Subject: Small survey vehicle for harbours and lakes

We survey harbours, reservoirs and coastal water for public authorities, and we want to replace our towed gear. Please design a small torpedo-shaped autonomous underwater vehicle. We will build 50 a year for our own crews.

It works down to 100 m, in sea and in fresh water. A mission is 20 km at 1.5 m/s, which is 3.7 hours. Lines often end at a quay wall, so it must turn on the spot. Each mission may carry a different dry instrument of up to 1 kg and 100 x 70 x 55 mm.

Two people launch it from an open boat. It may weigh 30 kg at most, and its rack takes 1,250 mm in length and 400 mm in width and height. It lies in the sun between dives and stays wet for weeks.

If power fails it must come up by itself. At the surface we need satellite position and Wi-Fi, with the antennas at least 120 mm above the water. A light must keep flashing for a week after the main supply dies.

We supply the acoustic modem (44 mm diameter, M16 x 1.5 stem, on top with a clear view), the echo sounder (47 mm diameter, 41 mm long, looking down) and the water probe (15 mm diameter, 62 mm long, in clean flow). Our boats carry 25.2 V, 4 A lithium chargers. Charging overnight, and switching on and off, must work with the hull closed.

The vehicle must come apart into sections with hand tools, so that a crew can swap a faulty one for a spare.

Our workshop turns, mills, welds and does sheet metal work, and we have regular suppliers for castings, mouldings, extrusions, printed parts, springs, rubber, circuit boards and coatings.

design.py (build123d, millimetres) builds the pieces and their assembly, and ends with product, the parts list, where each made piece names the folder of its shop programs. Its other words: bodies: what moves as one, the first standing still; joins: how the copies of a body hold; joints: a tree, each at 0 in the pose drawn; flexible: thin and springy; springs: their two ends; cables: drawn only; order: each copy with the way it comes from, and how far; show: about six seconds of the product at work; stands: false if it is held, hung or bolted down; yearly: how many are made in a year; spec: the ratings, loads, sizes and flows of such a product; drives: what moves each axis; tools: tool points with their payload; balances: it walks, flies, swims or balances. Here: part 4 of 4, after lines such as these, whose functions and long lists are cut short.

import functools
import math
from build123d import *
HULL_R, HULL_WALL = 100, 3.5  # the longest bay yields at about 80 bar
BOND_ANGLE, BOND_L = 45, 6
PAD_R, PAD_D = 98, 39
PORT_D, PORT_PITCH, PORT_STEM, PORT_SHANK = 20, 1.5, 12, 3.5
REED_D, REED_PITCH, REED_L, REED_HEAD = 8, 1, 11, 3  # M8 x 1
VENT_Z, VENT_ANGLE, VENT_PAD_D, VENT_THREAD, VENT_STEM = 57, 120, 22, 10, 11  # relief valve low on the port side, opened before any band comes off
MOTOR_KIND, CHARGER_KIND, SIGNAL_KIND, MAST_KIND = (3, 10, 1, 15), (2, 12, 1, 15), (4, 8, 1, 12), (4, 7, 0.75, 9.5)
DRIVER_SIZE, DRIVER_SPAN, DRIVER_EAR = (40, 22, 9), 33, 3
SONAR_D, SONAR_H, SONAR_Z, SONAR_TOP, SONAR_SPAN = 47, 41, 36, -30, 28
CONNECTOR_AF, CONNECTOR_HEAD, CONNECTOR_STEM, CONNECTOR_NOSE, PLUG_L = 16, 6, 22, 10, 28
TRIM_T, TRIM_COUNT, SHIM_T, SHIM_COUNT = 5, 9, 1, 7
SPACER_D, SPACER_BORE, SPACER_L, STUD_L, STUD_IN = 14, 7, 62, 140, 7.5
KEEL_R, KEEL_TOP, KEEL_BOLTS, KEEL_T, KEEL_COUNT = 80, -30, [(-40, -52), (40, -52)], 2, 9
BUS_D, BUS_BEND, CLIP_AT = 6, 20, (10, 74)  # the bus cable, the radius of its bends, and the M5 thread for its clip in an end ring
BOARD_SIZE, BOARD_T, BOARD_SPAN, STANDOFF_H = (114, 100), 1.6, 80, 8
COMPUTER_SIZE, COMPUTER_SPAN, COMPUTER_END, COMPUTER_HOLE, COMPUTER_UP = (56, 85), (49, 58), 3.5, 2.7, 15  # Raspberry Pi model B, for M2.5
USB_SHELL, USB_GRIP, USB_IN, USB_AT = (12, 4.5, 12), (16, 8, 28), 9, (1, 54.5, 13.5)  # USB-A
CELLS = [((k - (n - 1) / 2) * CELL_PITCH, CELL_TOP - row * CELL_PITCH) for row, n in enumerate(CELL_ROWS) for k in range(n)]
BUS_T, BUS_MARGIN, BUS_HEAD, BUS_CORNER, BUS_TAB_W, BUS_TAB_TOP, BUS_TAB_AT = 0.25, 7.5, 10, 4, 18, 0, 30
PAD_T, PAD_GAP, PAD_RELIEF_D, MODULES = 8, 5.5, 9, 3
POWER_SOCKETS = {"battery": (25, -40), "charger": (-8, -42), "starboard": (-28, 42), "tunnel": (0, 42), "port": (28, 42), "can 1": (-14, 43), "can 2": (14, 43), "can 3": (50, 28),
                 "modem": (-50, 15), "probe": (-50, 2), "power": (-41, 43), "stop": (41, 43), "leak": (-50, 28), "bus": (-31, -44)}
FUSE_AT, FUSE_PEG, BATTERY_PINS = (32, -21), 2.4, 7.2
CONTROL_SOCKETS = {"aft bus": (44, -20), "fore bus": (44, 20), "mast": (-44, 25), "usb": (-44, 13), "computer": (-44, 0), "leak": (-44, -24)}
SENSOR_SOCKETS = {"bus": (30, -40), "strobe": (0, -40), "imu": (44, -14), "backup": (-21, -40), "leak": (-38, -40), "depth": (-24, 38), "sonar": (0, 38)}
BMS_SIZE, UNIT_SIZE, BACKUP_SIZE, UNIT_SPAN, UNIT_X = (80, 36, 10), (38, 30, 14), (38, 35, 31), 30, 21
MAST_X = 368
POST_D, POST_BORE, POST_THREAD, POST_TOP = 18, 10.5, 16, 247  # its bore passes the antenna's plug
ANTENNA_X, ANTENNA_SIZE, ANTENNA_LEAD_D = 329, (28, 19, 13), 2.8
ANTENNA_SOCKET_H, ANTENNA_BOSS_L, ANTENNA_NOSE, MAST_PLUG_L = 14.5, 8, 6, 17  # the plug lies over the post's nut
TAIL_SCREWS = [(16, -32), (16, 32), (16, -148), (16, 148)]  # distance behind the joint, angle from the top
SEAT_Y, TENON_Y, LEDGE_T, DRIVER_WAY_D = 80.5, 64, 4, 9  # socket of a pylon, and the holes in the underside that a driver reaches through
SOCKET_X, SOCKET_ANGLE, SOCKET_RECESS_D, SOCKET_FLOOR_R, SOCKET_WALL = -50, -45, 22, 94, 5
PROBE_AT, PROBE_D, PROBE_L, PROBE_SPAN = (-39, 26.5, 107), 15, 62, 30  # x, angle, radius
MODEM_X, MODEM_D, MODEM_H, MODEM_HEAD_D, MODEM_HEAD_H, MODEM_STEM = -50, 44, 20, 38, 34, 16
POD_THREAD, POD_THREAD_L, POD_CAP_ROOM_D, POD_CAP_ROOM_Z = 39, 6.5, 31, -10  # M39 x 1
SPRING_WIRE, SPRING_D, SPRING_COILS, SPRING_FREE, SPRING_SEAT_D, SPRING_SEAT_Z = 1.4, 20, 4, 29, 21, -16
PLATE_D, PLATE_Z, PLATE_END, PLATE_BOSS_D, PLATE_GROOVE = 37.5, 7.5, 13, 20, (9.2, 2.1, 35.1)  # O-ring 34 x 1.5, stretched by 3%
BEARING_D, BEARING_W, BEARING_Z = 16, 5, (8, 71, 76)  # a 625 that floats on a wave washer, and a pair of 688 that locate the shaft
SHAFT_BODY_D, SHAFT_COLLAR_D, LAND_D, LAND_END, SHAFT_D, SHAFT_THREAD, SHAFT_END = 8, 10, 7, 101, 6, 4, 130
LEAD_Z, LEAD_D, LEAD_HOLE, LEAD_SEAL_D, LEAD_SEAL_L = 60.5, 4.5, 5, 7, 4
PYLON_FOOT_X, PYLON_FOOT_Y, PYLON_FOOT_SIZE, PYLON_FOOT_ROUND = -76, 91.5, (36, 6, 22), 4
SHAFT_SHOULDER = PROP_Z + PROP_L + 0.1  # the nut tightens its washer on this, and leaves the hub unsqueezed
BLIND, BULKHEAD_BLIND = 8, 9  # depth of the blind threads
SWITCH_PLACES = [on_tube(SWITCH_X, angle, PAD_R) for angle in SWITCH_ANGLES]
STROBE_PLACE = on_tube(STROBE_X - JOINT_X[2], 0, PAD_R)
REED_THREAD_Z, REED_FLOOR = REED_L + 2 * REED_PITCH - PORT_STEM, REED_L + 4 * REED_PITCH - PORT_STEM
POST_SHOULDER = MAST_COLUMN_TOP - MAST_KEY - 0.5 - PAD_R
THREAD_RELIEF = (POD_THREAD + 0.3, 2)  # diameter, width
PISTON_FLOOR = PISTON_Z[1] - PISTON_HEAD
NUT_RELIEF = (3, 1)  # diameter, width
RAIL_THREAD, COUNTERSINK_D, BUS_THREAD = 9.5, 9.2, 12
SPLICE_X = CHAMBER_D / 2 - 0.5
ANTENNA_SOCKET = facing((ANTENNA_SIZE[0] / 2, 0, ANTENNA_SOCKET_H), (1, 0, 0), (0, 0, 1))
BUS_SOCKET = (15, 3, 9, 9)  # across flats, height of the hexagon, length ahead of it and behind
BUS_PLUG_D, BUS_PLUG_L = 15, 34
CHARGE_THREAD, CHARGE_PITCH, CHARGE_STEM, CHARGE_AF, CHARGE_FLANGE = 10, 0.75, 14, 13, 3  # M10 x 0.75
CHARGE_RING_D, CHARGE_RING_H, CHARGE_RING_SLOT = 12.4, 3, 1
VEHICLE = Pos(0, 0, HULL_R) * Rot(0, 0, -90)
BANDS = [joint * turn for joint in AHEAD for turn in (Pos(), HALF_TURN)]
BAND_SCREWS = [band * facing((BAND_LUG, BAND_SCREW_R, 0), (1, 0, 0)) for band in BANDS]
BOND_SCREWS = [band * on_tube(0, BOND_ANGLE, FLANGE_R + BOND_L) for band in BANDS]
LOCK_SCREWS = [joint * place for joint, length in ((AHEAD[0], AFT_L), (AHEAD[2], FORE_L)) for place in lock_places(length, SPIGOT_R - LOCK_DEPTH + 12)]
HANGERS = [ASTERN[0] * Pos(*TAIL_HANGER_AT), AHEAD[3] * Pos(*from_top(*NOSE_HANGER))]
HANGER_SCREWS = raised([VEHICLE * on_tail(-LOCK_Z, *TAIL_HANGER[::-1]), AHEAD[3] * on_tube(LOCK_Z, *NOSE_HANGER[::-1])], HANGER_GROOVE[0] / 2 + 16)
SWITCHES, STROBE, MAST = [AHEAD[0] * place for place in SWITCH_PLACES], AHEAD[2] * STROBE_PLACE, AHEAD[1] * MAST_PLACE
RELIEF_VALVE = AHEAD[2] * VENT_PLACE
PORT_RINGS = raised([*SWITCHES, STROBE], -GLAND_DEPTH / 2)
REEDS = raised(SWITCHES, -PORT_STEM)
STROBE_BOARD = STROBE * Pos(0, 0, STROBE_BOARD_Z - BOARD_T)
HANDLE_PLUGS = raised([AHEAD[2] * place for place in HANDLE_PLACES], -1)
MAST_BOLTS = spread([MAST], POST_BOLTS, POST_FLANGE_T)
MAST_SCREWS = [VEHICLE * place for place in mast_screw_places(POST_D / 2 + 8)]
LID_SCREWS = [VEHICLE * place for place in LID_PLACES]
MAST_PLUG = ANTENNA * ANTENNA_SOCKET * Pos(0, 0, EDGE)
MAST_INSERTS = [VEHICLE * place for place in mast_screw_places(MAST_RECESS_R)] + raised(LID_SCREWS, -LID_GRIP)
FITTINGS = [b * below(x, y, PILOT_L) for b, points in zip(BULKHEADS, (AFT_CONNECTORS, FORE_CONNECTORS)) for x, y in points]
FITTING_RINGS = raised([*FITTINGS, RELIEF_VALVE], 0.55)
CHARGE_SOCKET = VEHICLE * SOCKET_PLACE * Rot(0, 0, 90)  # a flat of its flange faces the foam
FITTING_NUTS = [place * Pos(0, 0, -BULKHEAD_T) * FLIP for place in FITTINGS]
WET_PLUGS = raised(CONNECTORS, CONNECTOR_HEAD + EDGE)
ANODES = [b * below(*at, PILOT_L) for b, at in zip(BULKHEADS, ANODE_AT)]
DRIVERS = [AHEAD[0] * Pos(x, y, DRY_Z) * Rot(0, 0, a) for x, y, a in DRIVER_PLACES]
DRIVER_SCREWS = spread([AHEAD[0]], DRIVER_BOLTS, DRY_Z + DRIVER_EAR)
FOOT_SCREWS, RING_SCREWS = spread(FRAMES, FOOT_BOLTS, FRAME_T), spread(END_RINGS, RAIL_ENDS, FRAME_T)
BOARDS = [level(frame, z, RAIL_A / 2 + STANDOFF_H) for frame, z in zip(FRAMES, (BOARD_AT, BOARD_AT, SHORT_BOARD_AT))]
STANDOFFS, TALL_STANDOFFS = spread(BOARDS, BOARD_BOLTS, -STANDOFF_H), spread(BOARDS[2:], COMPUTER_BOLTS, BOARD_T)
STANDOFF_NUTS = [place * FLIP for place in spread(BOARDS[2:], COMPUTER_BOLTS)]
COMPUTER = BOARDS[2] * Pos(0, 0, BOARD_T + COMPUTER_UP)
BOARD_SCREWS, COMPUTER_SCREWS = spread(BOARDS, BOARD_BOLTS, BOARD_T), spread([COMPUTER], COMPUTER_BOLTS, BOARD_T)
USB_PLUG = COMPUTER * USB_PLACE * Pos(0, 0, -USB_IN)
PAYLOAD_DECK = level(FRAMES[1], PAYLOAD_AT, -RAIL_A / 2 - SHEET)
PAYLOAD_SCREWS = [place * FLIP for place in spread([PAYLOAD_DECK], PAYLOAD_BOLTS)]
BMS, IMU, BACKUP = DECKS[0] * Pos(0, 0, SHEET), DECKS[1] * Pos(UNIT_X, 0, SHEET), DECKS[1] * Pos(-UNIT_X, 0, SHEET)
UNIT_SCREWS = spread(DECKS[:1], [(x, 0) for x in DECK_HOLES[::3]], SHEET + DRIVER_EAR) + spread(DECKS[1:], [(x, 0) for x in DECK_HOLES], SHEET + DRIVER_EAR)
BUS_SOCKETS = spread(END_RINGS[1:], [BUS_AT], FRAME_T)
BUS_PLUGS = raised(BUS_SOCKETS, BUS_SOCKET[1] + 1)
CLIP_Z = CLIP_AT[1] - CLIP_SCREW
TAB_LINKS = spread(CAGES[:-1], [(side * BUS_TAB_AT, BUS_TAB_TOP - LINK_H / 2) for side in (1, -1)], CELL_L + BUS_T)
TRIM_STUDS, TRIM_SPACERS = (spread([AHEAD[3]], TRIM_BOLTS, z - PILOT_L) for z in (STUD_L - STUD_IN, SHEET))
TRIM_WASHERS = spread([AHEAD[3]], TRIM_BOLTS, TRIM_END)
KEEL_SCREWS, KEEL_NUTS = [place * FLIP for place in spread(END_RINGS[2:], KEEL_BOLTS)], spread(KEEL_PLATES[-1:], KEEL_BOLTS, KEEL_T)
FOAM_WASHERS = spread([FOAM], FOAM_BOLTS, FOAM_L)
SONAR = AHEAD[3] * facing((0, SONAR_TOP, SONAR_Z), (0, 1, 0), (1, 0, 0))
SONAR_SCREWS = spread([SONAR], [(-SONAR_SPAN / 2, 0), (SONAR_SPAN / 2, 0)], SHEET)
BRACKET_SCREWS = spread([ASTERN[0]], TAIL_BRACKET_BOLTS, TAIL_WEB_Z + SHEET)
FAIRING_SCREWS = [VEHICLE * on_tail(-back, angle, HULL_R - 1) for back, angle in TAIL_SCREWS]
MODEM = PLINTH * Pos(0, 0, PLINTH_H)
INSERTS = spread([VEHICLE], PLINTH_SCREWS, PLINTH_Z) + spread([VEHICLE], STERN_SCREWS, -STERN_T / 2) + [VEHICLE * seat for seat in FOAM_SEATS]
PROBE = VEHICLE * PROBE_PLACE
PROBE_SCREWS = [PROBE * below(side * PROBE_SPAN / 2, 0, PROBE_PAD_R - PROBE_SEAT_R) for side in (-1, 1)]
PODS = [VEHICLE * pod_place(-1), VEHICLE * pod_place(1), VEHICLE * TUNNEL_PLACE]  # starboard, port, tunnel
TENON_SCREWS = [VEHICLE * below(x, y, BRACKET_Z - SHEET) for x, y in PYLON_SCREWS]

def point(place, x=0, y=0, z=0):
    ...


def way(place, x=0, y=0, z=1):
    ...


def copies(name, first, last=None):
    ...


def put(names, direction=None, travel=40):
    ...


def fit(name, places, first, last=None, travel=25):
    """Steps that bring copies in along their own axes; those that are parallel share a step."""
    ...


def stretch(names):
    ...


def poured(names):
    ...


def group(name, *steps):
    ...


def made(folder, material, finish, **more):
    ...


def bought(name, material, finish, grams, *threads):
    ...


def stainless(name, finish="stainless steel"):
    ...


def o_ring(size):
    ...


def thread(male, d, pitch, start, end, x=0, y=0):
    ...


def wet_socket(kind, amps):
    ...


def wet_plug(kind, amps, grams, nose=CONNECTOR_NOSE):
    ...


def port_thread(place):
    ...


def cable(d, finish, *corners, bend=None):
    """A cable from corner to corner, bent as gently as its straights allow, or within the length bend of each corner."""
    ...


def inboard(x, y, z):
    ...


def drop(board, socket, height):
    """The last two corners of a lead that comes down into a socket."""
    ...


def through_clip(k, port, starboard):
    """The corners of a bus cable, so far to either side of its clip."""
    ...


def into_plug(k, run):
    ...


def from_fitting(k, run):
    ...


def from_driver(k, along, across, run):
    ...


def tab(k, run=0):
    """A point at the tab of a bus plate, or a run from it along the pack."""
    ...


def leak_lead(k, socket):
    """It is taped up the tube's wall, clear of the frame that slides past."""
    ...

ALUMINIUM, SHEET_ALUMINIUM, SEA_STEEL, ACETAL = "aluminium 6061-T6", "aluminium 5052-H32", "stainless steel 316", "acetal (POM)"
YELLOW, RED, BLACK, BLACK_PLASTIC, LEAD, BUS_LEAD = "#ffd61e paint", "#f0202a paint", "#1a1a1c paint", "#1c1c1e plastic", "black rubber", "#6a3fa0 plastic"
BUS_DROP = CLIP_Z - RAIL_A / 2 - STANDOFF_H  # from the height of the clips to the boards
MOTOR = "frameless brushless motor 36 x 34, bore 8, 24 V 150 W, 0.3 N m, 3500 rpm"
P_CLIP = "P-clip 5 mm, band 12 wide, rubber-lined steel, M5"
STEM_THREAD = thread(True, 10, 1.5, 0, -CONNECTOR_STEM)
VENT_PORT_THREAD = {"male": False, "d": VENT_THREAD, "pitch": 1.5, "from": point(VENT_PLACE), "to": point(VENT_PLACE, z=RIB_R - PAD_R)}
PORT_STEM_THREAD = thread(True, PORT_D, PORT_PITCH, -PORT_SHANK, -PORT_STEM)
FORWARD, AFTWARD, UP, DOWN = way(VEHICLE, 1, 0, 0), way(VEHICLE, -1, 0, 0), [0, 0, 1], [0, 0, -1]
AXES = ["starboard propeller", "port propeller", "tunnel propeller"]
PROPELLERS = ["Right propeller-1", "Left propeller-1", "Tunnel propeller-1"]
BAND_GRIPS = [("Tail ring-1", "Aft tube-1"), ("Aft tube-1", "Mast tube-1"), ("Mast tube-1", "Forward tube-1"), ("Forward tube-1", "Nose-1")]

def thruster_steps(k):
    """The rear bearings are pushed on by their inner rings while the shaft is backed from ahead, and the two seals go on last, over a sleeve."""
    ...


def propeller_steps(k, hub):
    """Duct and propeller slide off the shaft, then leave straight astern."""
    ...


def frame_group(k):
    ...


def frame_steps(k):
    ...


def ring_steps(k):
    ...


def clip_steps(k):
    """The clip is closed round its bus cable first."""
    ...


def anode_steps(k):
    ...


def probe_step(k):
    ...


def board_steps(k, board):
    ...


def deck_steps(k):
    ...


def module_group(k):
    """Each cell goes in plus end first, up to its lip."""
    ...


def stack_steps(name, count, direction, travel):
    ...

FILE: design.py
def band_steps(k):
    """The bonding screws are nipped up once the band is tight."""
    return [*[put(copies("Band half", n), way(BANDS[n - 1], 1, 0, 0), 110) for n in (2 * k - 1, 2 * k)], *fit("Band screw", BAND_SCREWS, 2 * k - 1, 2 * k, 40),
            *fit("Bonding screw", BOND_SCREWS, 2 * k - 1, 2 * k, 10)]


def side_thruster_steps(k, side):
    """The pod comes in from ahead through its guard and plugs into its socket; its screws come straight up through the fairing's underside."""
    return [{"put": [f"@thruster {k}"], "path": [way(VEHICLE, 0, (PYLON_FOOT_Y - TENON_Y + 1) * side, 0), way(VEHICLE, 5, 5 * side, 0), way(PODS[k - 1], z=-180)]},
            *fit("Pylon screw", TENON_SCREWS, 2 * k - 1, 2 * k, HULL_R), *propeller_steps(k, f"Duct-{k}")]


product = {
    "name": "Modular autonomous underwater vehicle with three thrusters",
    "yearly": 50,
    "balances": True,
    "stands": False,
    "pieces": {
        "Aft tube": made("aft_tube", ALUMINIUM, YELLOW, threads=[port_thread(p) for p in SWITCH_PLACES]),
        "Mast tube": made("mast_tube", ALUMINIUM, BLACK),
        "Forward tube": made("forward_tube", ALUMINIUM, YELLOW, threads=[port_thread(STROBE_PLACE), VENT_PORT_THREAD]),
        "Nose": made("nose", ACETAL, BLACK_PLASTIC),
        "Aft bulkhead": made("aft_bulkhead", ALUMINIUM, "aluminium"),
        "Front bulkhead": made("front_bulkhead", ALUMINIUM, "aluminium"),
        "Band half": made("band_half", ALUMINIUM, "aluminium"),
        "Band screw": stainless("ISO4762 M3x16"),
        "Bonding screw": bought(f"cup-point set screw ISO 4029 M4 x {BOND_L}, stainless", SEA_STEEL, "stainless steel", 0.4, thread(True, 4, 0.7, 0, -BOND_L)),
        "Tube anode": bought("zinc anode 20 x 5", "zinc", "zinc", 11),
        "Tube anode screw": stainless("ISO7380 M4x12"),
        "Joint O-ring": o_ring("165x3.55"),
        "Lock screw": stainless("ISO4026 M4x12"),
        "Hanger pin": made("hanger_pin", SEA_STEEL, "stainless steel"),
        "Hanger screw": stainless("ISO4026 M4x16"),
        "Handle plug": stainless("ISO4026 M4x5"),
        "Switch housing": made("switch_housing", ACETAL, BLACK_PLASTIC, threads=[PORT_STEM_THREAD, thread(False, REED_D, REED_PITCH, -PORT_STEM, REED_THREAD_Z)]),
        "Reed switch": bought("latching reed switch M8 x 1, 30 V 0.5 A, with lead", "PA6", "black plastic", 2, thread(True, REED_D, REED_PITCH, 0, REED_L)),
        "Strobe cap": made("strobe_cap", "PC", "#f0c488 clear", threads=[PORT_STEM_THREAD]),
        "Strobe board": made("strobe_board", "FR4", "white"),
        "Strobe reflector": made("strobe_reflector", ALUMINIUM, "aluminium"),
        "Port O-ring": o_ring("20x2"),

        "Mast O-ring": o_ring("11x2"),
        "Mast penetrator": made("mast_penetrator", ALUMINIUM, "aluminium"),
        "Mast post": made("mast_post", ALUMINIUM, "aluminium", threads=[thread(True, POST_THREAD, 1.5, POST_TOP - PAD_R, POST_SHOULDER + 3)]),
        "Mast bolt": stainless("ISO4762 M5x12"),
        "Mast foot": made("mast_foot", "PA12", RED),
        "Mast column": made("mast_column", "PA12", RED),
        "Mast head": made("mast_head", "PA12", RED),
        "Mast lid": made("mast_lid", "PA12", RED),
        "Mast insert": {"bought": "INSERT M3x6"},
        "Mast screw": stainless("ISO4026 M3x8"),
        "Lid screw": stainless("ISO7380 M3x8"),
        "Mast nut": stainless("ISO4035 M16x1.5"),
        "Mast seal": bought("polyurethane potting compound", "TPU", "black plastic", 0.6),
        "Antenna": bought("potted GNSS receiver and Wi-Fi radio with antennas and a wet-mate socket M7, 5 V 0.4 A, USB", "ABS", "black plastic", 16,
                          {"male": True, "d": MAST_KIND[1], "pitch": MAST_KIND[2], "from": point(ANTENNA_SOCKET), "to": point(ANTENNA_SOCKET, z=ANTENNA_NOSE)}),
        "Mast plug": wet_plug(MAST_KIND, 1, 2, ANTENNA_NOSE),

        "Motor connector": wet_socket(MOTOR_KIND, 12),
        "Charger connector": wet_socket(CHARGER_KIND, 10),
        "Bulkhead connector": wet_socket(SIGNAL_KIND, 3),
        "Depth sensor": bought("pressure sensor 30 bar in an M10 bulkhead fitting, 5 V, RS-485", SEA_STEEL, "stainless steel", 24, STEM_THREAD),
        "Blanking plug": bought("blanking plug M10, in the port for a payload's connector", SEA_STEEL, "stainless steel", 24, STEM_THREAD),
        "Relief valve": bought("pressure relief valve M10, opens outward at 0.1 bar, with vent screw and vacuum test port", SEA_STEEL, "stainless steel", 18,
                               thread(True, VENT_THREAD, 1.5, 0, -VENT_STEM)),
        "Fitting O-ring": o_ring("10x1.5"),
        "Fitting nut": stainless("ISO4035 M10"),
        "Motor plug": wet_plug(MOTOR_KIND, 12, 8),
        "Charger plug": wet_plug(CHARGER_KIND, 10, 8),
        "Wet plug": wet_plug(SIGNAL_KIND, 3, 5),
        "Anode": bought("zinc anode 26 x 10", "zinc", "zinc", 36),
        "Anode screw": stainless("ISO4762 M5x16"),
        "Motor controller": bought("sensorless brushless motor controller 12 to 26 V 20 A, CAN, on a thermal pad", ALUMINIUM, "#2858a8 paint", 18),
        "Controller screw": stainless("ISO7380 M3x10"),

        "Frame foot": made("frame_foot", SHEET_ALUMINIUM, "aluminium"),
        "Long rail": made("long_rail", ALUMINIUM, "aluminium"),
        "Short rail": made("short_rail", ALUMINIUM, "aluminium"),
        "End ring": made("end_ring", SHEET_ALUMINIUM, "aluminium"),
        "Rail screw": stainless("ISO10642 M4x12"),
        "Frame screw": stainless("ISO7380 M4x10"),
        "Ring screw": stainless("ISO7380 M4x12"),
        "Cell cage": made("cell_cage", "PA12", "dark grey plastic"),
        "Cell": bought("lithium-ion cell 18650, 3.6 V 3.5 Ah 10 A, in a nickel-plated steel can", "steel DC01", "nickel", 47),
        "Bus plate": made("bus_plate", "steel DC01", "nickel"),  # the strip is bought nickel plated
        "Tab link": made("tab_link", "copper", "copper"),
        "Battery pad": made("battery_pad", "foam", "dark grey plastic"),
        "Power board": made("power_board", "FR4", "green"),
        "Sensor board": made("sensor_board", "FR4", "green"),
        "Control board": made("control_board", "FR4", "green"),
        "Computer": bought("single-board computer 85 x 56 with flash storage and heat sink, 5 V 2 A", "FR4", "green", 60),
        "USB plug": bought("USB-A plug, moulded on its lead", "PVC", "black plastic", 7),
        "Standoff": bought("male-female hexagon standoff M3 x 8 + 6, 5.5 across flats, brass", "brass", "brass", 1.8,
                           thread(True, 3, 0.5, -0.75, -6), thread(False, 3, 0.5, STANDOFF_H, STANDOFF_H - 6)),
        "Tall standoff": bought("male-female hexagon standoff M2.5 x 15 + 6, 5 across flats, brass", "brass", "brass", 2.7,
                                thread(True, 2.5, 0.45, -0.675, -6), thread(False, 2.5, 0.45, COMPUTER_UP, COMPUTER_UP - 6)),
        "Standoff nut": stainless("ISO4032 M2.5"),
        "Computer screw": stainless("ISO7380 M2.5x6"),
        "Board screw": stainless("ISO7380 M3x6"),
        "Deck": made("deck", SHEET_ALUMINIUM, "aluminium"),
        "Deck screw": stainless("ISO7380 M3x8"),
        "Payload deck": made("payload_deck", SHEET_ALUMINIUM, "aluminium"),
        "Payload deck screw": stainless("ISO7380 M3x10"),
        "Battery protection": bought("6S lithium-ion protection and balancing board 40 A, with thermistor", ALUMINIUM, "#b02820 paint", 55),
        "Inertial unit": bought("inertial unit with compass, 5 V, RS-485", ALUMINIUM, "#e07818 paint", 30),
        "Backup battery": bought("backup battery 6 V 850 mAh, two primary lithium cells CR2 in a case, with PTC fuse", "ABS", "dark grey plastic", 34),
        "Unit screw": stainless("ISO7380 M3x6"),
        "Desiccant": bought("silica gel cartridge 60 x 30 x 8", "ABS", "white plastic", 14),
        "Leak probe": made("leak_probe", "FR4", "green"),
        "Bus socket": bought("M12 panel socket, A-coded, 12 poles, 1.5 A", "brass", "nickel", 14, thread(True, BUS_THREAD, 1, 0, -BUS_SOCKET[3]),
                             thread(True, BUS_THREAD, 1, BUS_SOCKET[1], BUS_SOCKET[1] + BUS_SOCKET[2])),
        "Bus plug": bought("M12 cable plug, A-coded, 12 poles, 1.5 A", "PA6", "black plastic", 12, thread(False, BUS_THREAD, 1, 0, BUS_SOCKET[2] - 1)),
        "Clip band": bought(P_CLIP, "zinc steel", "zinc steel", 4.2),
        "Clip liner": {**bought(P_CLIP, "rubber", "black rubber", 0.6), "flexible": True},
        "Clip washer": stainless("ISO7089 M5"),
        "Clip screw": stainless("ISO7380 M5x8"),

        "Trim stud": stainless(f"ROD M6x{STUD_L}"),
        "Trim spacer": made("trim_spacer", ALUMINIUM, "aluminium"),
        "Trim plate": made("trim_plate", SEA_STEEL, "stainless steel"),
        "Trim shim": made("trim_shim", SEA_STEEL, "stainless steel"),
        "Trim washer": stainless("ISO7089 M6"),
        "Trim nut": stainless("ISO7040 M6"),
        "Keel plate": made("keel_plate", SEA_STEEL, "stainless steel"),
        "Keel screw": stainless("ISO7380 M6x30"),
        "Keel nut": stainless("ISO4032 M6"),
        "Foam block": made("foam_block", "foam", "#e8dcb0 plastic"),  # rigid closed-cell buoyancy foam, 200 kg/m3, good for 30 bar
        "Foam washer": bought("large washer DIN 9021 M4, stainless", SEA_STEEL, "stainless steel", 0.8),
        "Foam screw": stainless("ISO4762 M4x65"),
        "Sonar bracket": made("sonar_bracket", SHEET_ALUMINIUM, "aluminium"),
        "Altimeter": bought("echo sounder 115 kHz, diameter 47, 5 V, RS-485, 300 m", ALUMINIUM, "black plastic", 135,
                            *[thread(False, 3, 0.5, 0, -BLIND, side * SONAR_SPAN / 2) for side in (-1, 1)]),
        "Altimeter screw": stainless("ISO7380 M3x8"),

        "Tail ring": made("tail_ring", ALUMINIUM, "aluminium"),
        "Tail bracket": made("tail_bracket", SHEET_ALUMINIUM, "aluminium"),
        "Bracket screw": stainless("ISO7380 M4x10"),
        "Tail fairing": made("tail_fairing", "PA12", YELLOW),
        "Fairing screw": stainless("ISO4026 M4x12"),
        "Insert": {"bought": "INSERT M4x6"},
        "Modem plinth": made("modem_plinth", ACETAL, BLACK_PLASTIC),
        "Plinth screw": stainless("ISO4762 M4x16", "blackened steel"),
        "Acoustic modem": bought("acoustic modem and beacon 24 to 32 kHz, diameter 44, 12 to 30 V 6 W, RS-485", SEA_STEEL, "black plastic", 160,
                                 thread(True, MODEM_STEM, 1.5, 0, -MODEM_STEM)),
        "Water probe": bought("conductivity and temperature probe, diameter 15, 12 to 30 V, RS-485", ACETAL, "black plastic", 22,
                              *[thread(False, 3, 0.5, 0, BLIND, side * PROBE_SPAN / 2) for side in (-1, 1)]),
        "Probe screw": stainless("ISO4762 M3x16"),
        "Charging socket": bought("wet charging socket M10 x 0.75 for rear mounting, 2 poles, 10 A, with its blanking plug", SEA_STEEL, "stainless steel", 10,
                                  thread(True, CHARGE_THREAD, CHARGE_PITCH, CHARGE_RING_H, -SOCKET_WALL)),
        "Socket ring": bought("slotted ring nut M10 x 0.75, sold with the charging socket", SEA_STEEL, "stainless steel", 1, thread(False, CHARGE_THREAD, CHARGE_PITCH, 0, CHARGE_RING_H)),
        "Stern plate": made("stern_plate", ALUMINIUM, "aluminium"),
        "Stern washer": {"bought": "NYLON M4", "finish": "black plastic"},  # it keeps the steel screw off the aluminium
        "Stern screw": stainless("ISO7380 M4x12", "blackened steel"),

        "Pod housing": made("pod_housing", ALUMINIUM, BLACK, threads=[thread(False, POD_THREAD, 1, 0, PLATE_Z - THREAD_RELIEF[1])]),
        "Stator": bought(MOTOR, "laminated silicon steel and copper", "copper", 150),
        "Rotor": bought(MOTOR, "steel ring with neodymium magnets", "nickel", 84),
        "Propeller shaft": made("propeller_shaft", SEA_STEEL, "stainless steel", threads=[thread(True, SHAFT_THREAD, 0.7, SHAFT_END, SHAFT_SHOULDER + NUT_RELIEF[1])]),
        "Front bearing outer ring": {"bought": "BEARING 625"},  # all bearings are open, with C3 play
        "Front bearing inner ring": {"bought": "BEARING 625"},
        "Wave washer": {**bought("wave spring washer for bearing 625, 15.6 x 12.8 x 0.2, free height 1.6, 20 N at 0.9", "spring steel", "blackened spring steel", 0.1), "flexible": True},
        "Bearing outer ring": {"bought": "BEARING 688"},
        "Bearing inner ring": {"bought": "BEARING 688"},
        "Circlip": {**bought("inverted bore circlip JV 16 x 1, groove 16.8 x 1.1", "spring steel", "blackened spring steel", 0.7), "flexible": True},
        "Shaft seal": bought("rotary shaft seal 7 x 18 x 7, type A, fkm", "rubber FKM", "black rubber", 3.2),
        "Sea seal": bought("rotary shaft seal 7 x 18 x 7, type A, fkm, with stainless spring", "rubber FKM", "black rubber", 3.2),
        "Bearing plate": made("bearing_plate", ALUMINIUM, "aluminium"),
        "Plate O-ring": o_ring("34x1.5"),
        "Bladder": bought("rolling diaphragm for bore 31 and piston 26, fabric-reinforced NBR", "rubber NBR", "black rubber", 1.8),
        "Compensator piston": made("compensator_piston", ACETAL, BLACK_PLASTIC),
        "Compensator spring": made("compensator_spring", SEA_STEEL, "stainless steel"),
        "Pod cap": made("pod_cap", ALUMINIUM, BLACK, threads=[thread(True, POD_THREAD, 1, POD_THREAD_L, THREAD_RELIEF[1])]),
        "Lead seal": bought("polyurethane potting compound", "TPU", "black plastic", 0.1),
        "Fill washer": {"bought": "NYLON M4", "finish": "black plastic"},
        "Fill screw": stainless("ISO7380 M4x6", "blackened steel"),
        "Pod anode": bought("zinc anode 14 x 5", "zinc", "zinc", 5),
        "Pod anode screw": stainless("ISO7380 M4x12", "blackened steel"),
        "Duct": made("duct", "PA12", BLACK_PLASTIC),
        "Tunnel spider": made("tunnel_spider", "PA12", BLACK_PLASTIC),
        "Hub screw": stainless("ISO10642 M3x10"),
        "Drive pin": stainless("ISO2338 2x12"),
        "Right propeller": made("right_propeller", "PA12", BLACK_PLASTIC),
        "Left propeller": made("left_propeller", "PA12", BLACK_PLASTIC),
        "Tunnel propeller": made("tunnel_propeller", "PA12", BLACK_PLASTIC),
        "Propeller washer": stainless("ISO7089 M4"),
        "Propeller nut": stainless("ISO10511 M4"),
        "Pylon": made("pylon", ALUMINIUM, BLACK),
        "Pod screw": stainless("ISO4762 M4x16", "blackened steel"),
        "Pylon screw": stainless("ISO4762 M4x16"),
        "Spider screw": stainless("TAPPING 2.9x13"),
    },
    "bodies": {
        "hull": ["Aft tube-1"],
        **{axis: [f"Propeller shaft-{k}", f"Rotor-{k}", f"Front bearing inner ring-{k}", *copies("Bearing inner ring", 2 * k - 1, 2 * k), f"Drive pin-{k}",
                  PROPELLERS[k - 1], f"Propeller washer-{k}", f"Propeller nut-{k}"] for k, axis in enumerate(AXES, 1)},
    },
    # Screws and studs in metal threads and the pod caps go in with medium-strength threadlocker, which also keeps the sea out of the threads;
    # band, bonding and anode screws go in with zinc anti-seize paste, which conducts; neither is listed
    "joins": [
        *[[f"Band half-{n}", piece, "clamp"] for n in range(1, 9) for piece in BAND_GRIPS[(n - 1) // 2]],
        ["Hanger pin-1", "Aft bulkhead-1", "press"], ["Hanger pin-2", "Front bulkhead-1", "press"], ["USB plug-1", "Computer-1", "press"],
        ["Strobe board-1", "Strobe cap-1", "glue"], ["Strobe reflector-1", "Strobe cap-1", "glue"], ["Desiccant-1", "Front bulkhead-1", "glue"],
        *[[f"Leak probe-{k}", tube, "glue"] for k, tube in enumerate(("Aft tube-1", "Forward tube-1", "Mast tube-1"), 1)],
        ["Mast seal-1", "Mast penetrator-1", "glue"], ["Antenna-1", "Mast head-1", "glue"],
        # the inserts are knurled and melted in
        *[[name, "Tail fairing-1", "press"] for name in copies("Insert", 1, len(INSERTS))],
        *[[name, "Mast column-1", "press"] for name in copies("Mast insert", 1, 4)], *[[name, "Mast lid-1", "press"] for name in copies("Mast insert", 5, 6)],
        # the cells are bedded in their cages with silicone, and the tongues of the nickel-plated plates are spot welded to their steel cans
        *[[name, f"Cell cage-{m + 1}", "glue"] for m in range(MODULES) for name in copies("Cell", m * len(CELLS) + 1, (m + 1) * len(CELLS))],
        *[[f"Cell-{m * len(CELLS) + k}", f"Bus plate-{4 * m + end + (x < 0)}", "weld"] for m in range(MODULES) for k, (x, _) in enumerate(CELLS, 1) for end in (1, 3)],
        *[[f"Tab link-{2 * m + side}", f"Bus plate-{4 * m + side + end}", "solder"] for m in range(MODULES - 1) for side in (1, 2) for end in (2, 4)],
        *[join for k in (1, 2, 3) for join in (
            [f"Stator-{k}", f"Pod housing-{k}", "glue"], [f"Rotor-{k}", f"Propeller shaft-{k}", "glue"], [f"Lead seal-{k}", f"Pod housing-{k}", "glue"],
            [f"Shaft seal-{k}", f"Pod housing-{k}", "press"], [f"Sea seal-{k}", f"Pod housing-{k}", "press"], [f"Drive pin-{k}", f"Propeller shaft-{k}", "press"],
            *[[name, f"Propeller shaft-{k}", "press"] for name in (f"Front bearing inner ring-{k}", *copies("Bearing inner ring", 2 * k - 1, 2 * k))])],
    ],
    "joints": [{"name": axis, "type": "hinge", "on": "hull", "moves": axis, "at": point(pod, z=BEARING_Z[2]), "axis": way(pod)} for axis, pod in zip(AXES, PODS)],
    # Direct drive, 3150 rpm at the pack's 21.6 V. There a ducted propeller takes 0.3 N m and gives about 37 N; the tunnel's takes 0.17 N m and gives about 16 N.
    # The drag at 1.5 m/s is about 15 N.
    "drives": [{"joint": axis, "by": [f"Stator-{k}", f"Rotor-{k}"], "rated": 0.3, "peak": 0.5, "speed": 3150 * 6} for k, axis in enumerate(AXES, 1)],
    "springs": [{"copy": f"Compensator spring-{k}", "from": ["hull", point(pod, z=SPRING_SEAT_Z)], "to": ["hull", point(pod, z=PISTON_FLOOR)]} for k, pod in enumerate(PODS, 1)],
    "tools": [{"on": "Payload deck-1", "at": point(PAYLOAD_DECK, z=-27), "payload_kg": 1}],

    # Supply rails
    #   Pack, 21.6 V (18 to 25.2), 28 Ah, 605 Wh: 6S8P cells, each on a fusible neck, through the protection board to the power board's 30 A fuse.
    #   Charger, 25.2 V, 4 A: from the socket in the tail, through a 6.3 A fuse and a diode that keeps the socket dead, to the protection board.
    #   Thruster rail, 21.6 V, 3 x 6.3 A rated and 3 x 10.4 A for seconds: behind the thruster relay, through a 15 A fuse and 2 x 1.5 mm2 to each 20 A motor controller.
    #   Bus, 21.6 V, 3 A slow fuse: behind a transistor that ramps it up in 10 ms, to control board and sensor board, and through a fast 0.75 A fuse each
    #     to modem and water probe; it has two cores for each pole, and with it run CAN, RS-485 and the LEAK, RUN, KEY and SENSE lines.
    #   5 V, 3 A: converter on the control board, to the computer and, through a fast 0.75 A fuse, the antenna, whose data go to a USB socket of the computer.
    #   3.3 V, 0.1 A: from the same, to the microcontroller, its drivers and the leak probes.
    #   5 V, 1 A: converter on the sensor board, to inertial unit, depth sensor, strobe and, through a fast 0.5 A fuse, the altimeter.
    #   Backup, 6 V, 3 mA mean: keeps the strobe going for ten days whenever the power switch is on and the bus has failed.
    # RS-485 is two biased lines from the control board: forward to inertial unit, depth sensor and altimeter, aft to modem and probe. Each wet data core has a PTC, and the aft line clamps.
    # Each motor: three-core lead, three-pole wet plug and connector, its own controller (power and CAN leads from the power board). No brakes or encoders.
    # The starboard reed switch (the power switch) pulls KEY low, which turns on the bus.
    # While the port reed switch (the stop switch) is closed and the control board gives RUN, a small relay charges the thruster rail through 10 ohms,
    # and the thruster relay follows when 2 V are left across it. Either signal drops both; the control board reads the rail back on SENSE.
    # A wet leak probe switches nothing off: the control board ends the mission, drives to the surface, and reports by modem and radio.
    # Each bus cable is held by a clip ahead of its board's socket; its loop, which is drawn, lets the tubes part by 150.
    # The leads in nose and tail and those of switches, strobe and leak probes are 150 to 300 longer and tied in a loop,
    # so that a module comes off far enough to unplug them
    "cables": [
        # wet leads in tail and nose
        *[cable(LEAD_D, LEAD, point(PODS[k], SPLICE_X, 0, LEAD_Z), point(PODS[k], 96, 0, LEAD_Z), *into_plug(2 * k, 10), bend=15) for k in (0, 1)],
        cable(LEAD_D, LEAD, point(PODS[2], SPLICE_X, 0, LEAD_Z), point(PODS[2], 94, 0, LEAD_Z), *into_plug(1, 12)),
        cable(4, LEAD, point(CHARGE_SOCKET, z=-CHARGE_STEM), point(CHARGE_SOCKET, z=-CHARGE_STEM - 10), *into_plug(3, 16)),
        cable(LEAD_D, LEAD, point(MODEM, z=-MODEM_STEM), *into_plug(4, point(MODEM)[1] - point(WET_PLUGS[4], z=PLUG_L)[1])),
        cable(3, LEAD, point(PROBE), point(PROBE, z=-18), point(PROBE, -10, 0, -32), *into_plug(5, 18)),
        cable(3.5, LEAD, point(SONAR), point(SONAR, z=17), point(SONAR, 0, -23, 17), *into_plug(6, 28)),
        # motor controllers: phases, power, CAN
        cable(4, "blue plastic", *from_fitting(0, 16), *from_driver(0, -7, 5, 15)[::-1]),
        cable(4, "blue plastic", *from_fitting(1, 18), *from_driver(1, -10, 0, 17)[::-1]),
        cable(4, "blue plastic", *from_fitting(2, 16), *from_driver(2, -7, -5, 15)[::-1]),
        cable(5, "red plastic", *from_driver(0, 10, -5, 18), *drop(BOARDS[0], POWER_SOCKETS["starboard"], 17)),
        cable(5, "red plastic", point(DRIVERS[1], z=DRIVER_SIZE[2]), *drop(BOARDS[0], POWER_SOCKETS["tunnel"], 48)),
        cable(5, "red plastic", *from_driver(2, 10, 5, 18), *drop(BOARDS[0], POWER_SOCKETS["port"], 17)),
        *[cable(1.5, "yellow plastic", *from_driver(k, *at, 10), *drop(BOARDS[0], POWER_SOCKETS[f"can {k + 1}"], 36))
          for k, at in enumerate([(11, 7), (10, 0), (11, -7)])],
        # battery: both poles to the protection board, the link between its halves, five balance taps, then both poles to the power board, and the charger
        *[cable(4, finish, tab(k), tab(k, 16), inboard(80, side * 14, 2), inboard(146, side * 14, 2), point(BMS, side * 14, 32, 5), point(BMS, side * 14, BMS_SIZE[1] / 2, 5))
          for k, side, finish in ((0, 1, "red plastic"), (1, -1, "black plastic"))],
        cable(4, "red plastic", tab(10), tab(10, -16), tab(11, -16), tab(11)),
        *[cable(1.2, "white plastic", tab(k, -BUS_T), tab(k, -8), inboard(88, side * 24, 7), inboard(152, side * 24, 7), point(BMS, side * 24, 28, 5),
                point(BMS, side * 24, BMS_SIZE[1] / 2, 5)) for k, side in ((2, 1), (3, -1))],
        *[cable(1.2, "white plastic", tab(k), tab(k, -7), point(BMS, side * BUS_TAB_AT, 40, 5), point(BMS, side * BUS_TAB_AT, BMS_SIZE[1] / 2, 5)) for k, side in ((6, 1), (7, -1))],
        cable(1.2, "white plastic", tab(11, BUS_T), tab(11, 5), point(BMS, -BUS_TAB_AT, -37, 5), point(BMS, -BUS_TAB_AT, -BMS_SIZE[1] / 2, 5)),

        *[cable(4, finish, point(BMS, 25 + x, 0, BMS_SIZE[2]), point(BMS, 25 + x, 0, 42), *drop(BOARDS[0] * Pos(x, 0, 0), POWER_SOCKETS["battery"], 37))
          for x, finish in ((BATTERY_PINS / 2, "red plastic"), (-BATTERY_PINS / 2, "black plastic"))],
        cable(3.5, "red plastic", *from_fitting(3, 22), inboard(80, -20, 58), *drop(BOARDS[0], POWER_SOCKETS["charger"], 31)),
        # aft section: modem, water probe, switches, leak probe, bus
        cable(2.5, "grey plastic", *from_fitting(4, 14), inboard(52, -8, 52), *drop(BOARDS[0], POWER_SOCKETS["modem"], 39)),
        cable(2.5, "grey plastic", *from_fitting(5, 18), inboard(76, 14, 48), *drop(BOARDS[0], POWER_SOCKETS["probe"], 35)),
        *[cable(2, "white plastic", point(reed, z=-REED_HEAD), point(reed, z=-14), *drop(BOARDS[0], POWER_SOCKETS[name], high)) for reed, name, high in zip(REEDS, ("power", "stop"), (30, 22))],
        leak_lead(0, POWER_SOCKETS["leak"]),
        cable(BUS_D, BUS_LEAD, point(BUS_PLUGS[1], z=BUS_PLUG_L), point(BUS_PLUGS[1], z=BUS_PLUG_L + 76), inboard(156, 4, 46), inboard(156, 42, CLIP_Z), *through_clip(0, 32, 29),
              *drop(BOARDS[0], POWER_SOCKETS["bus"], BUS_DROP), bend=BUS_BEND),
        # mast section
        cable(5, BUS_LEAD, point(BUS_SOCKETS[1], z=-BUS_SOCKET[3]), *drop(BOARDS[2], CONTROL_SOCKETS["aft bus"], 29)),
        cable(BUS_D, BUS_LEAD, point(BUS_PLUGS[0], z=BUS_PLUG_L), point(BUS_PLUGS[0], z=BUS_PLUG_L + 16), inboard(350, -32, CLIP_Z), inboard(296, -32, CLIP_Z), inboard(296, 6, CLIP_Z),
              inboard(348, 6, CLIP_Z), inboard(348, 44, CLIP_Z), *through_clip(1, 54, 34), *drop(BOARDS[2], CONTROL_SOCKETS["fore bus"], BUS_DROP), bend=BUS_BEND),
        cable(ANTENNA_LEAD_D, LEAD, point(MAST_PLUG, z=MAST_PLUG_L), point(MAST_PLUG, z=MAST_PLUG_L + 9.5), inboard(MAST_X, 0, 180), inboard(MAST_X, 0, 55),
              *drop(BOARDS[2], CONTROL_SOCKETS["mast"], 42), bend=12),
        cable(3, "grey plastic", point(COMPUTER, -24, 0, BOARD_T + 6), point(COMPUTER, -24, 0, 20), *drop(BOARDS[2], CONTROL_SOCKETS["computer"], COMPUTER_UP + BOARD_T + 20)),
        cable(3, "black plastic", point(USB_PLUG, z=USB_SHELL[2] + USB_GRIP[2]), inboard(427, -1, 43), inboard(427, 33, 46), inboard(356, 33, 46),
              *drop(BOARDS[2], CONTROL_SOCKETS["usb"], 29)),
        leak_lead(2, CONTROL_SOCKETS["leak"]),
        # forward section
        cable(5, BUS_LEAD, point(BUS_SOCKETS[0], z=-BUS_SOCKET[3]), point(BUS_SOCKETS[0], z=-BUS_SOCKET[3] - 30), *drop(BOARDS[1], SENSOR_SOCKETS["bus"], 36)),
        cable(2, "white plastic", point(STROBE_BOARD), point(STROBE_BOARD, z=-50), *drop(BOARDS[1], SENSOR_SOCKETS["strobe"], 39)),
        cable(2.5, "grey plastic", point(IMU, z=UNIT_SIZE[2]), point(IMU, z=32), *drop(BOARDS[1], SENSOR_SOCKETS["imu"], 20)),
        *[cable(1.5, finish, point(BACKUP, x, 0, BACKUP_SIZE[2]), point(BACKUP, x, 0, 42), *drop(BOARDS[1] * Pos(x, 0, 0), SENSOR_SOCKETS["backup"], 37))
          for x, finish in ((-1, "red plastic"), (1, "black plastic"))],
        *[cable(2.5, "grey plastic", *from_fitting(k, 10), point(BOARDS[1], SENSOR_SOCKETS[name][0], 58, 26), *drop(BOARDS[1], SENSOR_SOCKETS[name], 26))
          for k, name in ((6, "depth"), (7, "sonar"))],
        leak_lead(1, SENSOR_SOCKETS["leak"]),
    ],
    # Potting is poured round its lead and bonds to it, and each pod is filled with 19 ml of oil, against its spring, before its fill screw goes in; the oil is not drawn
    "order": [
        *thruster_steps(1), *thruster_steps(2), *thruster_steps(3),
        group("tail frame", put(["Tail ring-1"]), put(copies("Tail bracket", 1, 2), AFTWARD), *fit("Bracket screw", BRACKET_SCREWS, 1, 4)),
        group("tail", put(["Tail fairing-1"]), *fit("Insert", INSERTS, 1, 4, 10), put(copies("Insert", 5, 6), UP, 10), *fit("Insert", INSERTS, 7, 8, 120),
              put(["Water probe-1"], way(PROBE)), *fit("Probe screw", PROBE_SCREWS, 1, 2, 2 * HULL_R), put(["@thruster 3"], DOWN, 160), put(copies("Spider screw", 1, 3), DOWN, 130),
              put(["Foam block-1"], FORWARD, 120), *fit("Foam washer", FOAM_WASHERS, 1, 2, 60), *fit("Foam screw", FOAM_WASHERS, 1, 2, 120),
              {"put": ["Charging socket-1"], "path": [way(CHARGE_SOCKET, z=-SOCKET_WALL - CHARGE_RING_H - 1), way(VEHICLE, 80, 0, 0)]}, put(["Socket ring-1"], way(CHARGE_SOCKET)),
              put(["Modem plinth-1"], UP), put(copies("Plinth screw", 1, 4), UP, 30), put(["Acoustic modem-1"], UP),
              put(["@tail frame"], FORWARD, 120), *fit("Fairing screw", FAIRING_SCREWS, 1, len(TAIL_SCREWS), 15), *side_thruster_steps(1, -1), *side_thruster_steps(2, 1),
              put(["Stern plate-1"], AFTWARD, 25), put(copies("Stern washer", 1, 2), UP, 12), put(copies("Stern screw", 1, 2), UP, 14)),

        *[frame_group(k) for k in (1, 2, 3)], *[module_group(k) for k in (1, 2, 3)],
        group("pack", put(["@module 1"]), put(["@module 2"], FORWARD), put(["@module 3"], FORWARD), put(copies("Tab link", 1, len(TAB_LINKS)), UP, 15)),
        group("connectors", put(["Aft bulkhead-1"]), *fit("Hanger pin", HANGERS, 1), stretch(copies("Joint O-ring", 1, 2)), *fit("Fitting O-ring", FITTINGS, 1, 6),
              put([*copies("Motor connector", 1, 3), "Charger connector-1", *copies("Bulkhead connector", 1, 2)], AFTWARD, 25),
              *fit("Fitting nut", FITTING_NUTS, 1, 6), *fit("Anode", ANODES, 1), *fit("Anode screw", ANODES, 1),
              *fit("Motor controller", DRIVERS, 1, 3), *fit("Controller screw", DRIVER_SCREWS, 1, 6), *frame_steps(1), put(["Battery pad-1"], FORWARD, 220),
              put(["@pack"], FORWARD, 220), put(["Battery pad-2"], FORWARD), *ring_steps(1), *board_steps(1, "Power board-1"),
              *deck_steps(1), put(["Battery protection-1"], UP), *fit("Unit screw", UNIT_SCREWS, 1, 2), *clip_steps(1)),
        group("sensors", put(["Front bulkhead-1"]), *fit("Hanger pin", HANGERS, 2), stretch(copies("Joint O-ring", 7, 8)), *fit("Fitting O-ring", FITTINGS, 7, 9),
              put(["Bulkhead connector-3", "Depth sensor-1", "Blanking plug-1"], FORWARD), *fit("Fitting nut", FITTING_NUTS, 7, 9), *fit("Anode", ANODES, 2),
              *fit("Anode screw", ANODES, 2), put(["Desiccant-1"], AFTWARD), *frame_steps(2), *ring_steps(2), *board_steps(2, "Sensor board-1"), *deck_steps(2),
              put(["Inertial unit-1", "Backup battery-1"], UP), *fit("Unit screw", UNIT_SCREWS, 3, 6),
              {"put": ["Payload deck-1"], "path": [way(VEHICLE, -10, 0, -10), way(VEHICLE, 0, 0, -80)]}, *fit("Payload deck screw", PAYLOAD_SCREWS, 1, 4),
              *fit("Bus socket", BUS_SOCKETS, 1), *fit("Bus plug", BUS_PLUGS, 1)),
        group("computer", put(["Control board-1"]), *fit("Tall standoff", TALL_STANDOFFS, 1, 4), *fit("Standoff nut", STANDOFF_NUTS, 1, 4),
              put(["Computer-1"], UP), *fit("Computer screw", COMPUTER_SCREWS, 1, 4), put(["USB plug-1"], way(USB_PLUG))),
        group("computer frame", put(["@frame 3"]), *board_steps(3, "@computer")),
        group("keel ring", put(["End ring-3"]), *fit("Keel screw", KEEL_SCREWS, 1, 2, 40), *clip_steps(2)),
        group("column", put(["Mast column-1"]), *fit("Mast insert", MAST_INSERTS, 1, 4)),
        group("lid", put(["Mast lid-1"]), *fit("Mast insert", MAST_INSERTS, 5, 6)),
        group("penetrator", put(["Mast penetrator-1"]), poured(["Mast seal-1"])),
        group("mast section", put(["Mast tube-1"]), probe_step(3), *anode_steps(2), stretch(copies("Joint O-ring", 3, 6)), put(["Mast O-ring-1"], UP), put(["@penetrator"], UP),
              put(["Mast post-1"], UP), *fit("Mast bolt", MAST_BOLTS, 1, 4), put(["Mast foot-1"], UP, 160), put(["@column"], UP, 140), put(["Mast head-1"], UP),
              put(["Mast nut-1"], UP), *fit("Mast screw", MAST_SCREWS, 1, 4), put(["Antenna-1"], UP),
              {"put": ["Mast plug-1"], "path": [way(MAST_PLUG, z=ANTENNA_NOSE + 1), way(VEHICLE, 0, 0, 20)]}, put(["@lid"], UP), *fit("Lid screw", LID_SCREWS, 1, 2),
              put(["@computer frame"], AFTWARD, 200), *fit("Frame screw", FOOT_SCREWS, 7, 9), put(["@keel ring"], AFTWARD, 50), *fit("Ring screw", RING_SCREWS, 5, 6),
              *stack_steps("Keel plate", KEEL_COUNT, AFTWARD, 45), *fit("Keel nut", KEEL_NUTS, 1, 2), *fit("Bus socket", BUS_SOCKETS, 2), *fit("Bus plug", BUS_PLUGS, 2)),
        group("strobe", put(["Strobe cap-1"]), put(["Strobe reflector-1"], DOWN), put(["Strobe board-1"], DOWN)),
        group("forward section", put(["Forward tube-1"]), probe_step(2), *anode_steps(3), *fit("Port O-ring", PORT_RINGS, 3), put(["@strobe"], UP), *fit("Handle plug", HANDLE_PLUGS, 1, 2),
              *fit("Fitting O-ring", FITTING_RINGS, 10), put(["Relief valve-1"], way(RELIEF_VALVE)), put(["@sensors"], FORWARD, 290), *fit("Lock screw", LOCK_SCREWS, 4)),
        *[group(f"switch {k}", put(copies("Switch housing", k)), put(copies("Reed switch", k), way(SWITCHES[k - 1], z=-1))) for k in (1, 2)],
        group("altimeter", put(["Sonar bracket-1"]), put(["Altimeter-1"], DOWN), *fit("Altimeter screw", SONAR_SCREWS, 1, 2)),

        put(["Aft tube-1"]), probe_step(1), *anode_steps(1), *fit("Port O-ring", PORT_RINGS, 1, 2), *[put([f"@switch {k}"], way(SWITCHES[k - 1])) for k in (1, 2)],
        put(["@connectors"], AFTWARD, 250), *fit("Lock screw", LOCK_SCREWS, 1),
        put(["@mast section"], FORWARD, 50), *fit("Lock screw", LOCK_SCREWS, 2), *band_steps(2),
        put(["@forward section"], FORWARD, 80), *fit("Lock screw", LOCK_SCREWS, 3), *band_steps(3),
        put([*copies("Motor plug", 1, 3), "Charger plug-1", *copies("Wet plug", 1, 2)], AFTWARD, 25), put(["Wet plug-3"], FORWARD, 25),
        *fit("Trim stud", TRIM_STUDS, 1, 2), put(["@altimeter"], FORWARD, STUD_L), *fit("Trim spacer", TRIM_SPACERS, 1, 2, STUD_L),
        *stack_steps("Trim plate", TRIM_COUNT, FORWARD, 70), *stack_steps("Trim shim", SHIM_COUNT, FORWARD, 30), *fit("Trim washer", TRIM_WASHERS, 1, 2), *fit("Trim nut", TRIM_WASHERS, 1, 2),
        put(["Nose-1"], FORWARD, 140), *fit("Hanger screw", HANGER_SCREWS, 2), *band_steps(4),
        put(["@tail"], AFTWARD, 50), *fit("Hanger screw", HANGER_SCREWS, 1), *band_steps(1),
    ],
    "show": [
        {"move": {AXES[0]: -1440, AXES[1]: 1440}, "seconds": 2, "steady": True},  # ahead
        {"move": {AXES[0]: -2880, AXES[1]: 2880, AXES[2]: 1440}, "seconds": 2, "steady": True},  # diving
        {"move": {AXES[0]: -4320, AXES[1]: 1440}, "seconds": 2, "steady": True},  # turning on the spot
    ],
    "spec": {"grams": 25000, "size": [363, 1121, 363], "volts": 21.6, "watts": 130, "run_hours": 3.7, "ip": 68,
             "loads": [{"joint": axis, "newton_metres": 0.5} for axis in AXES]},
}
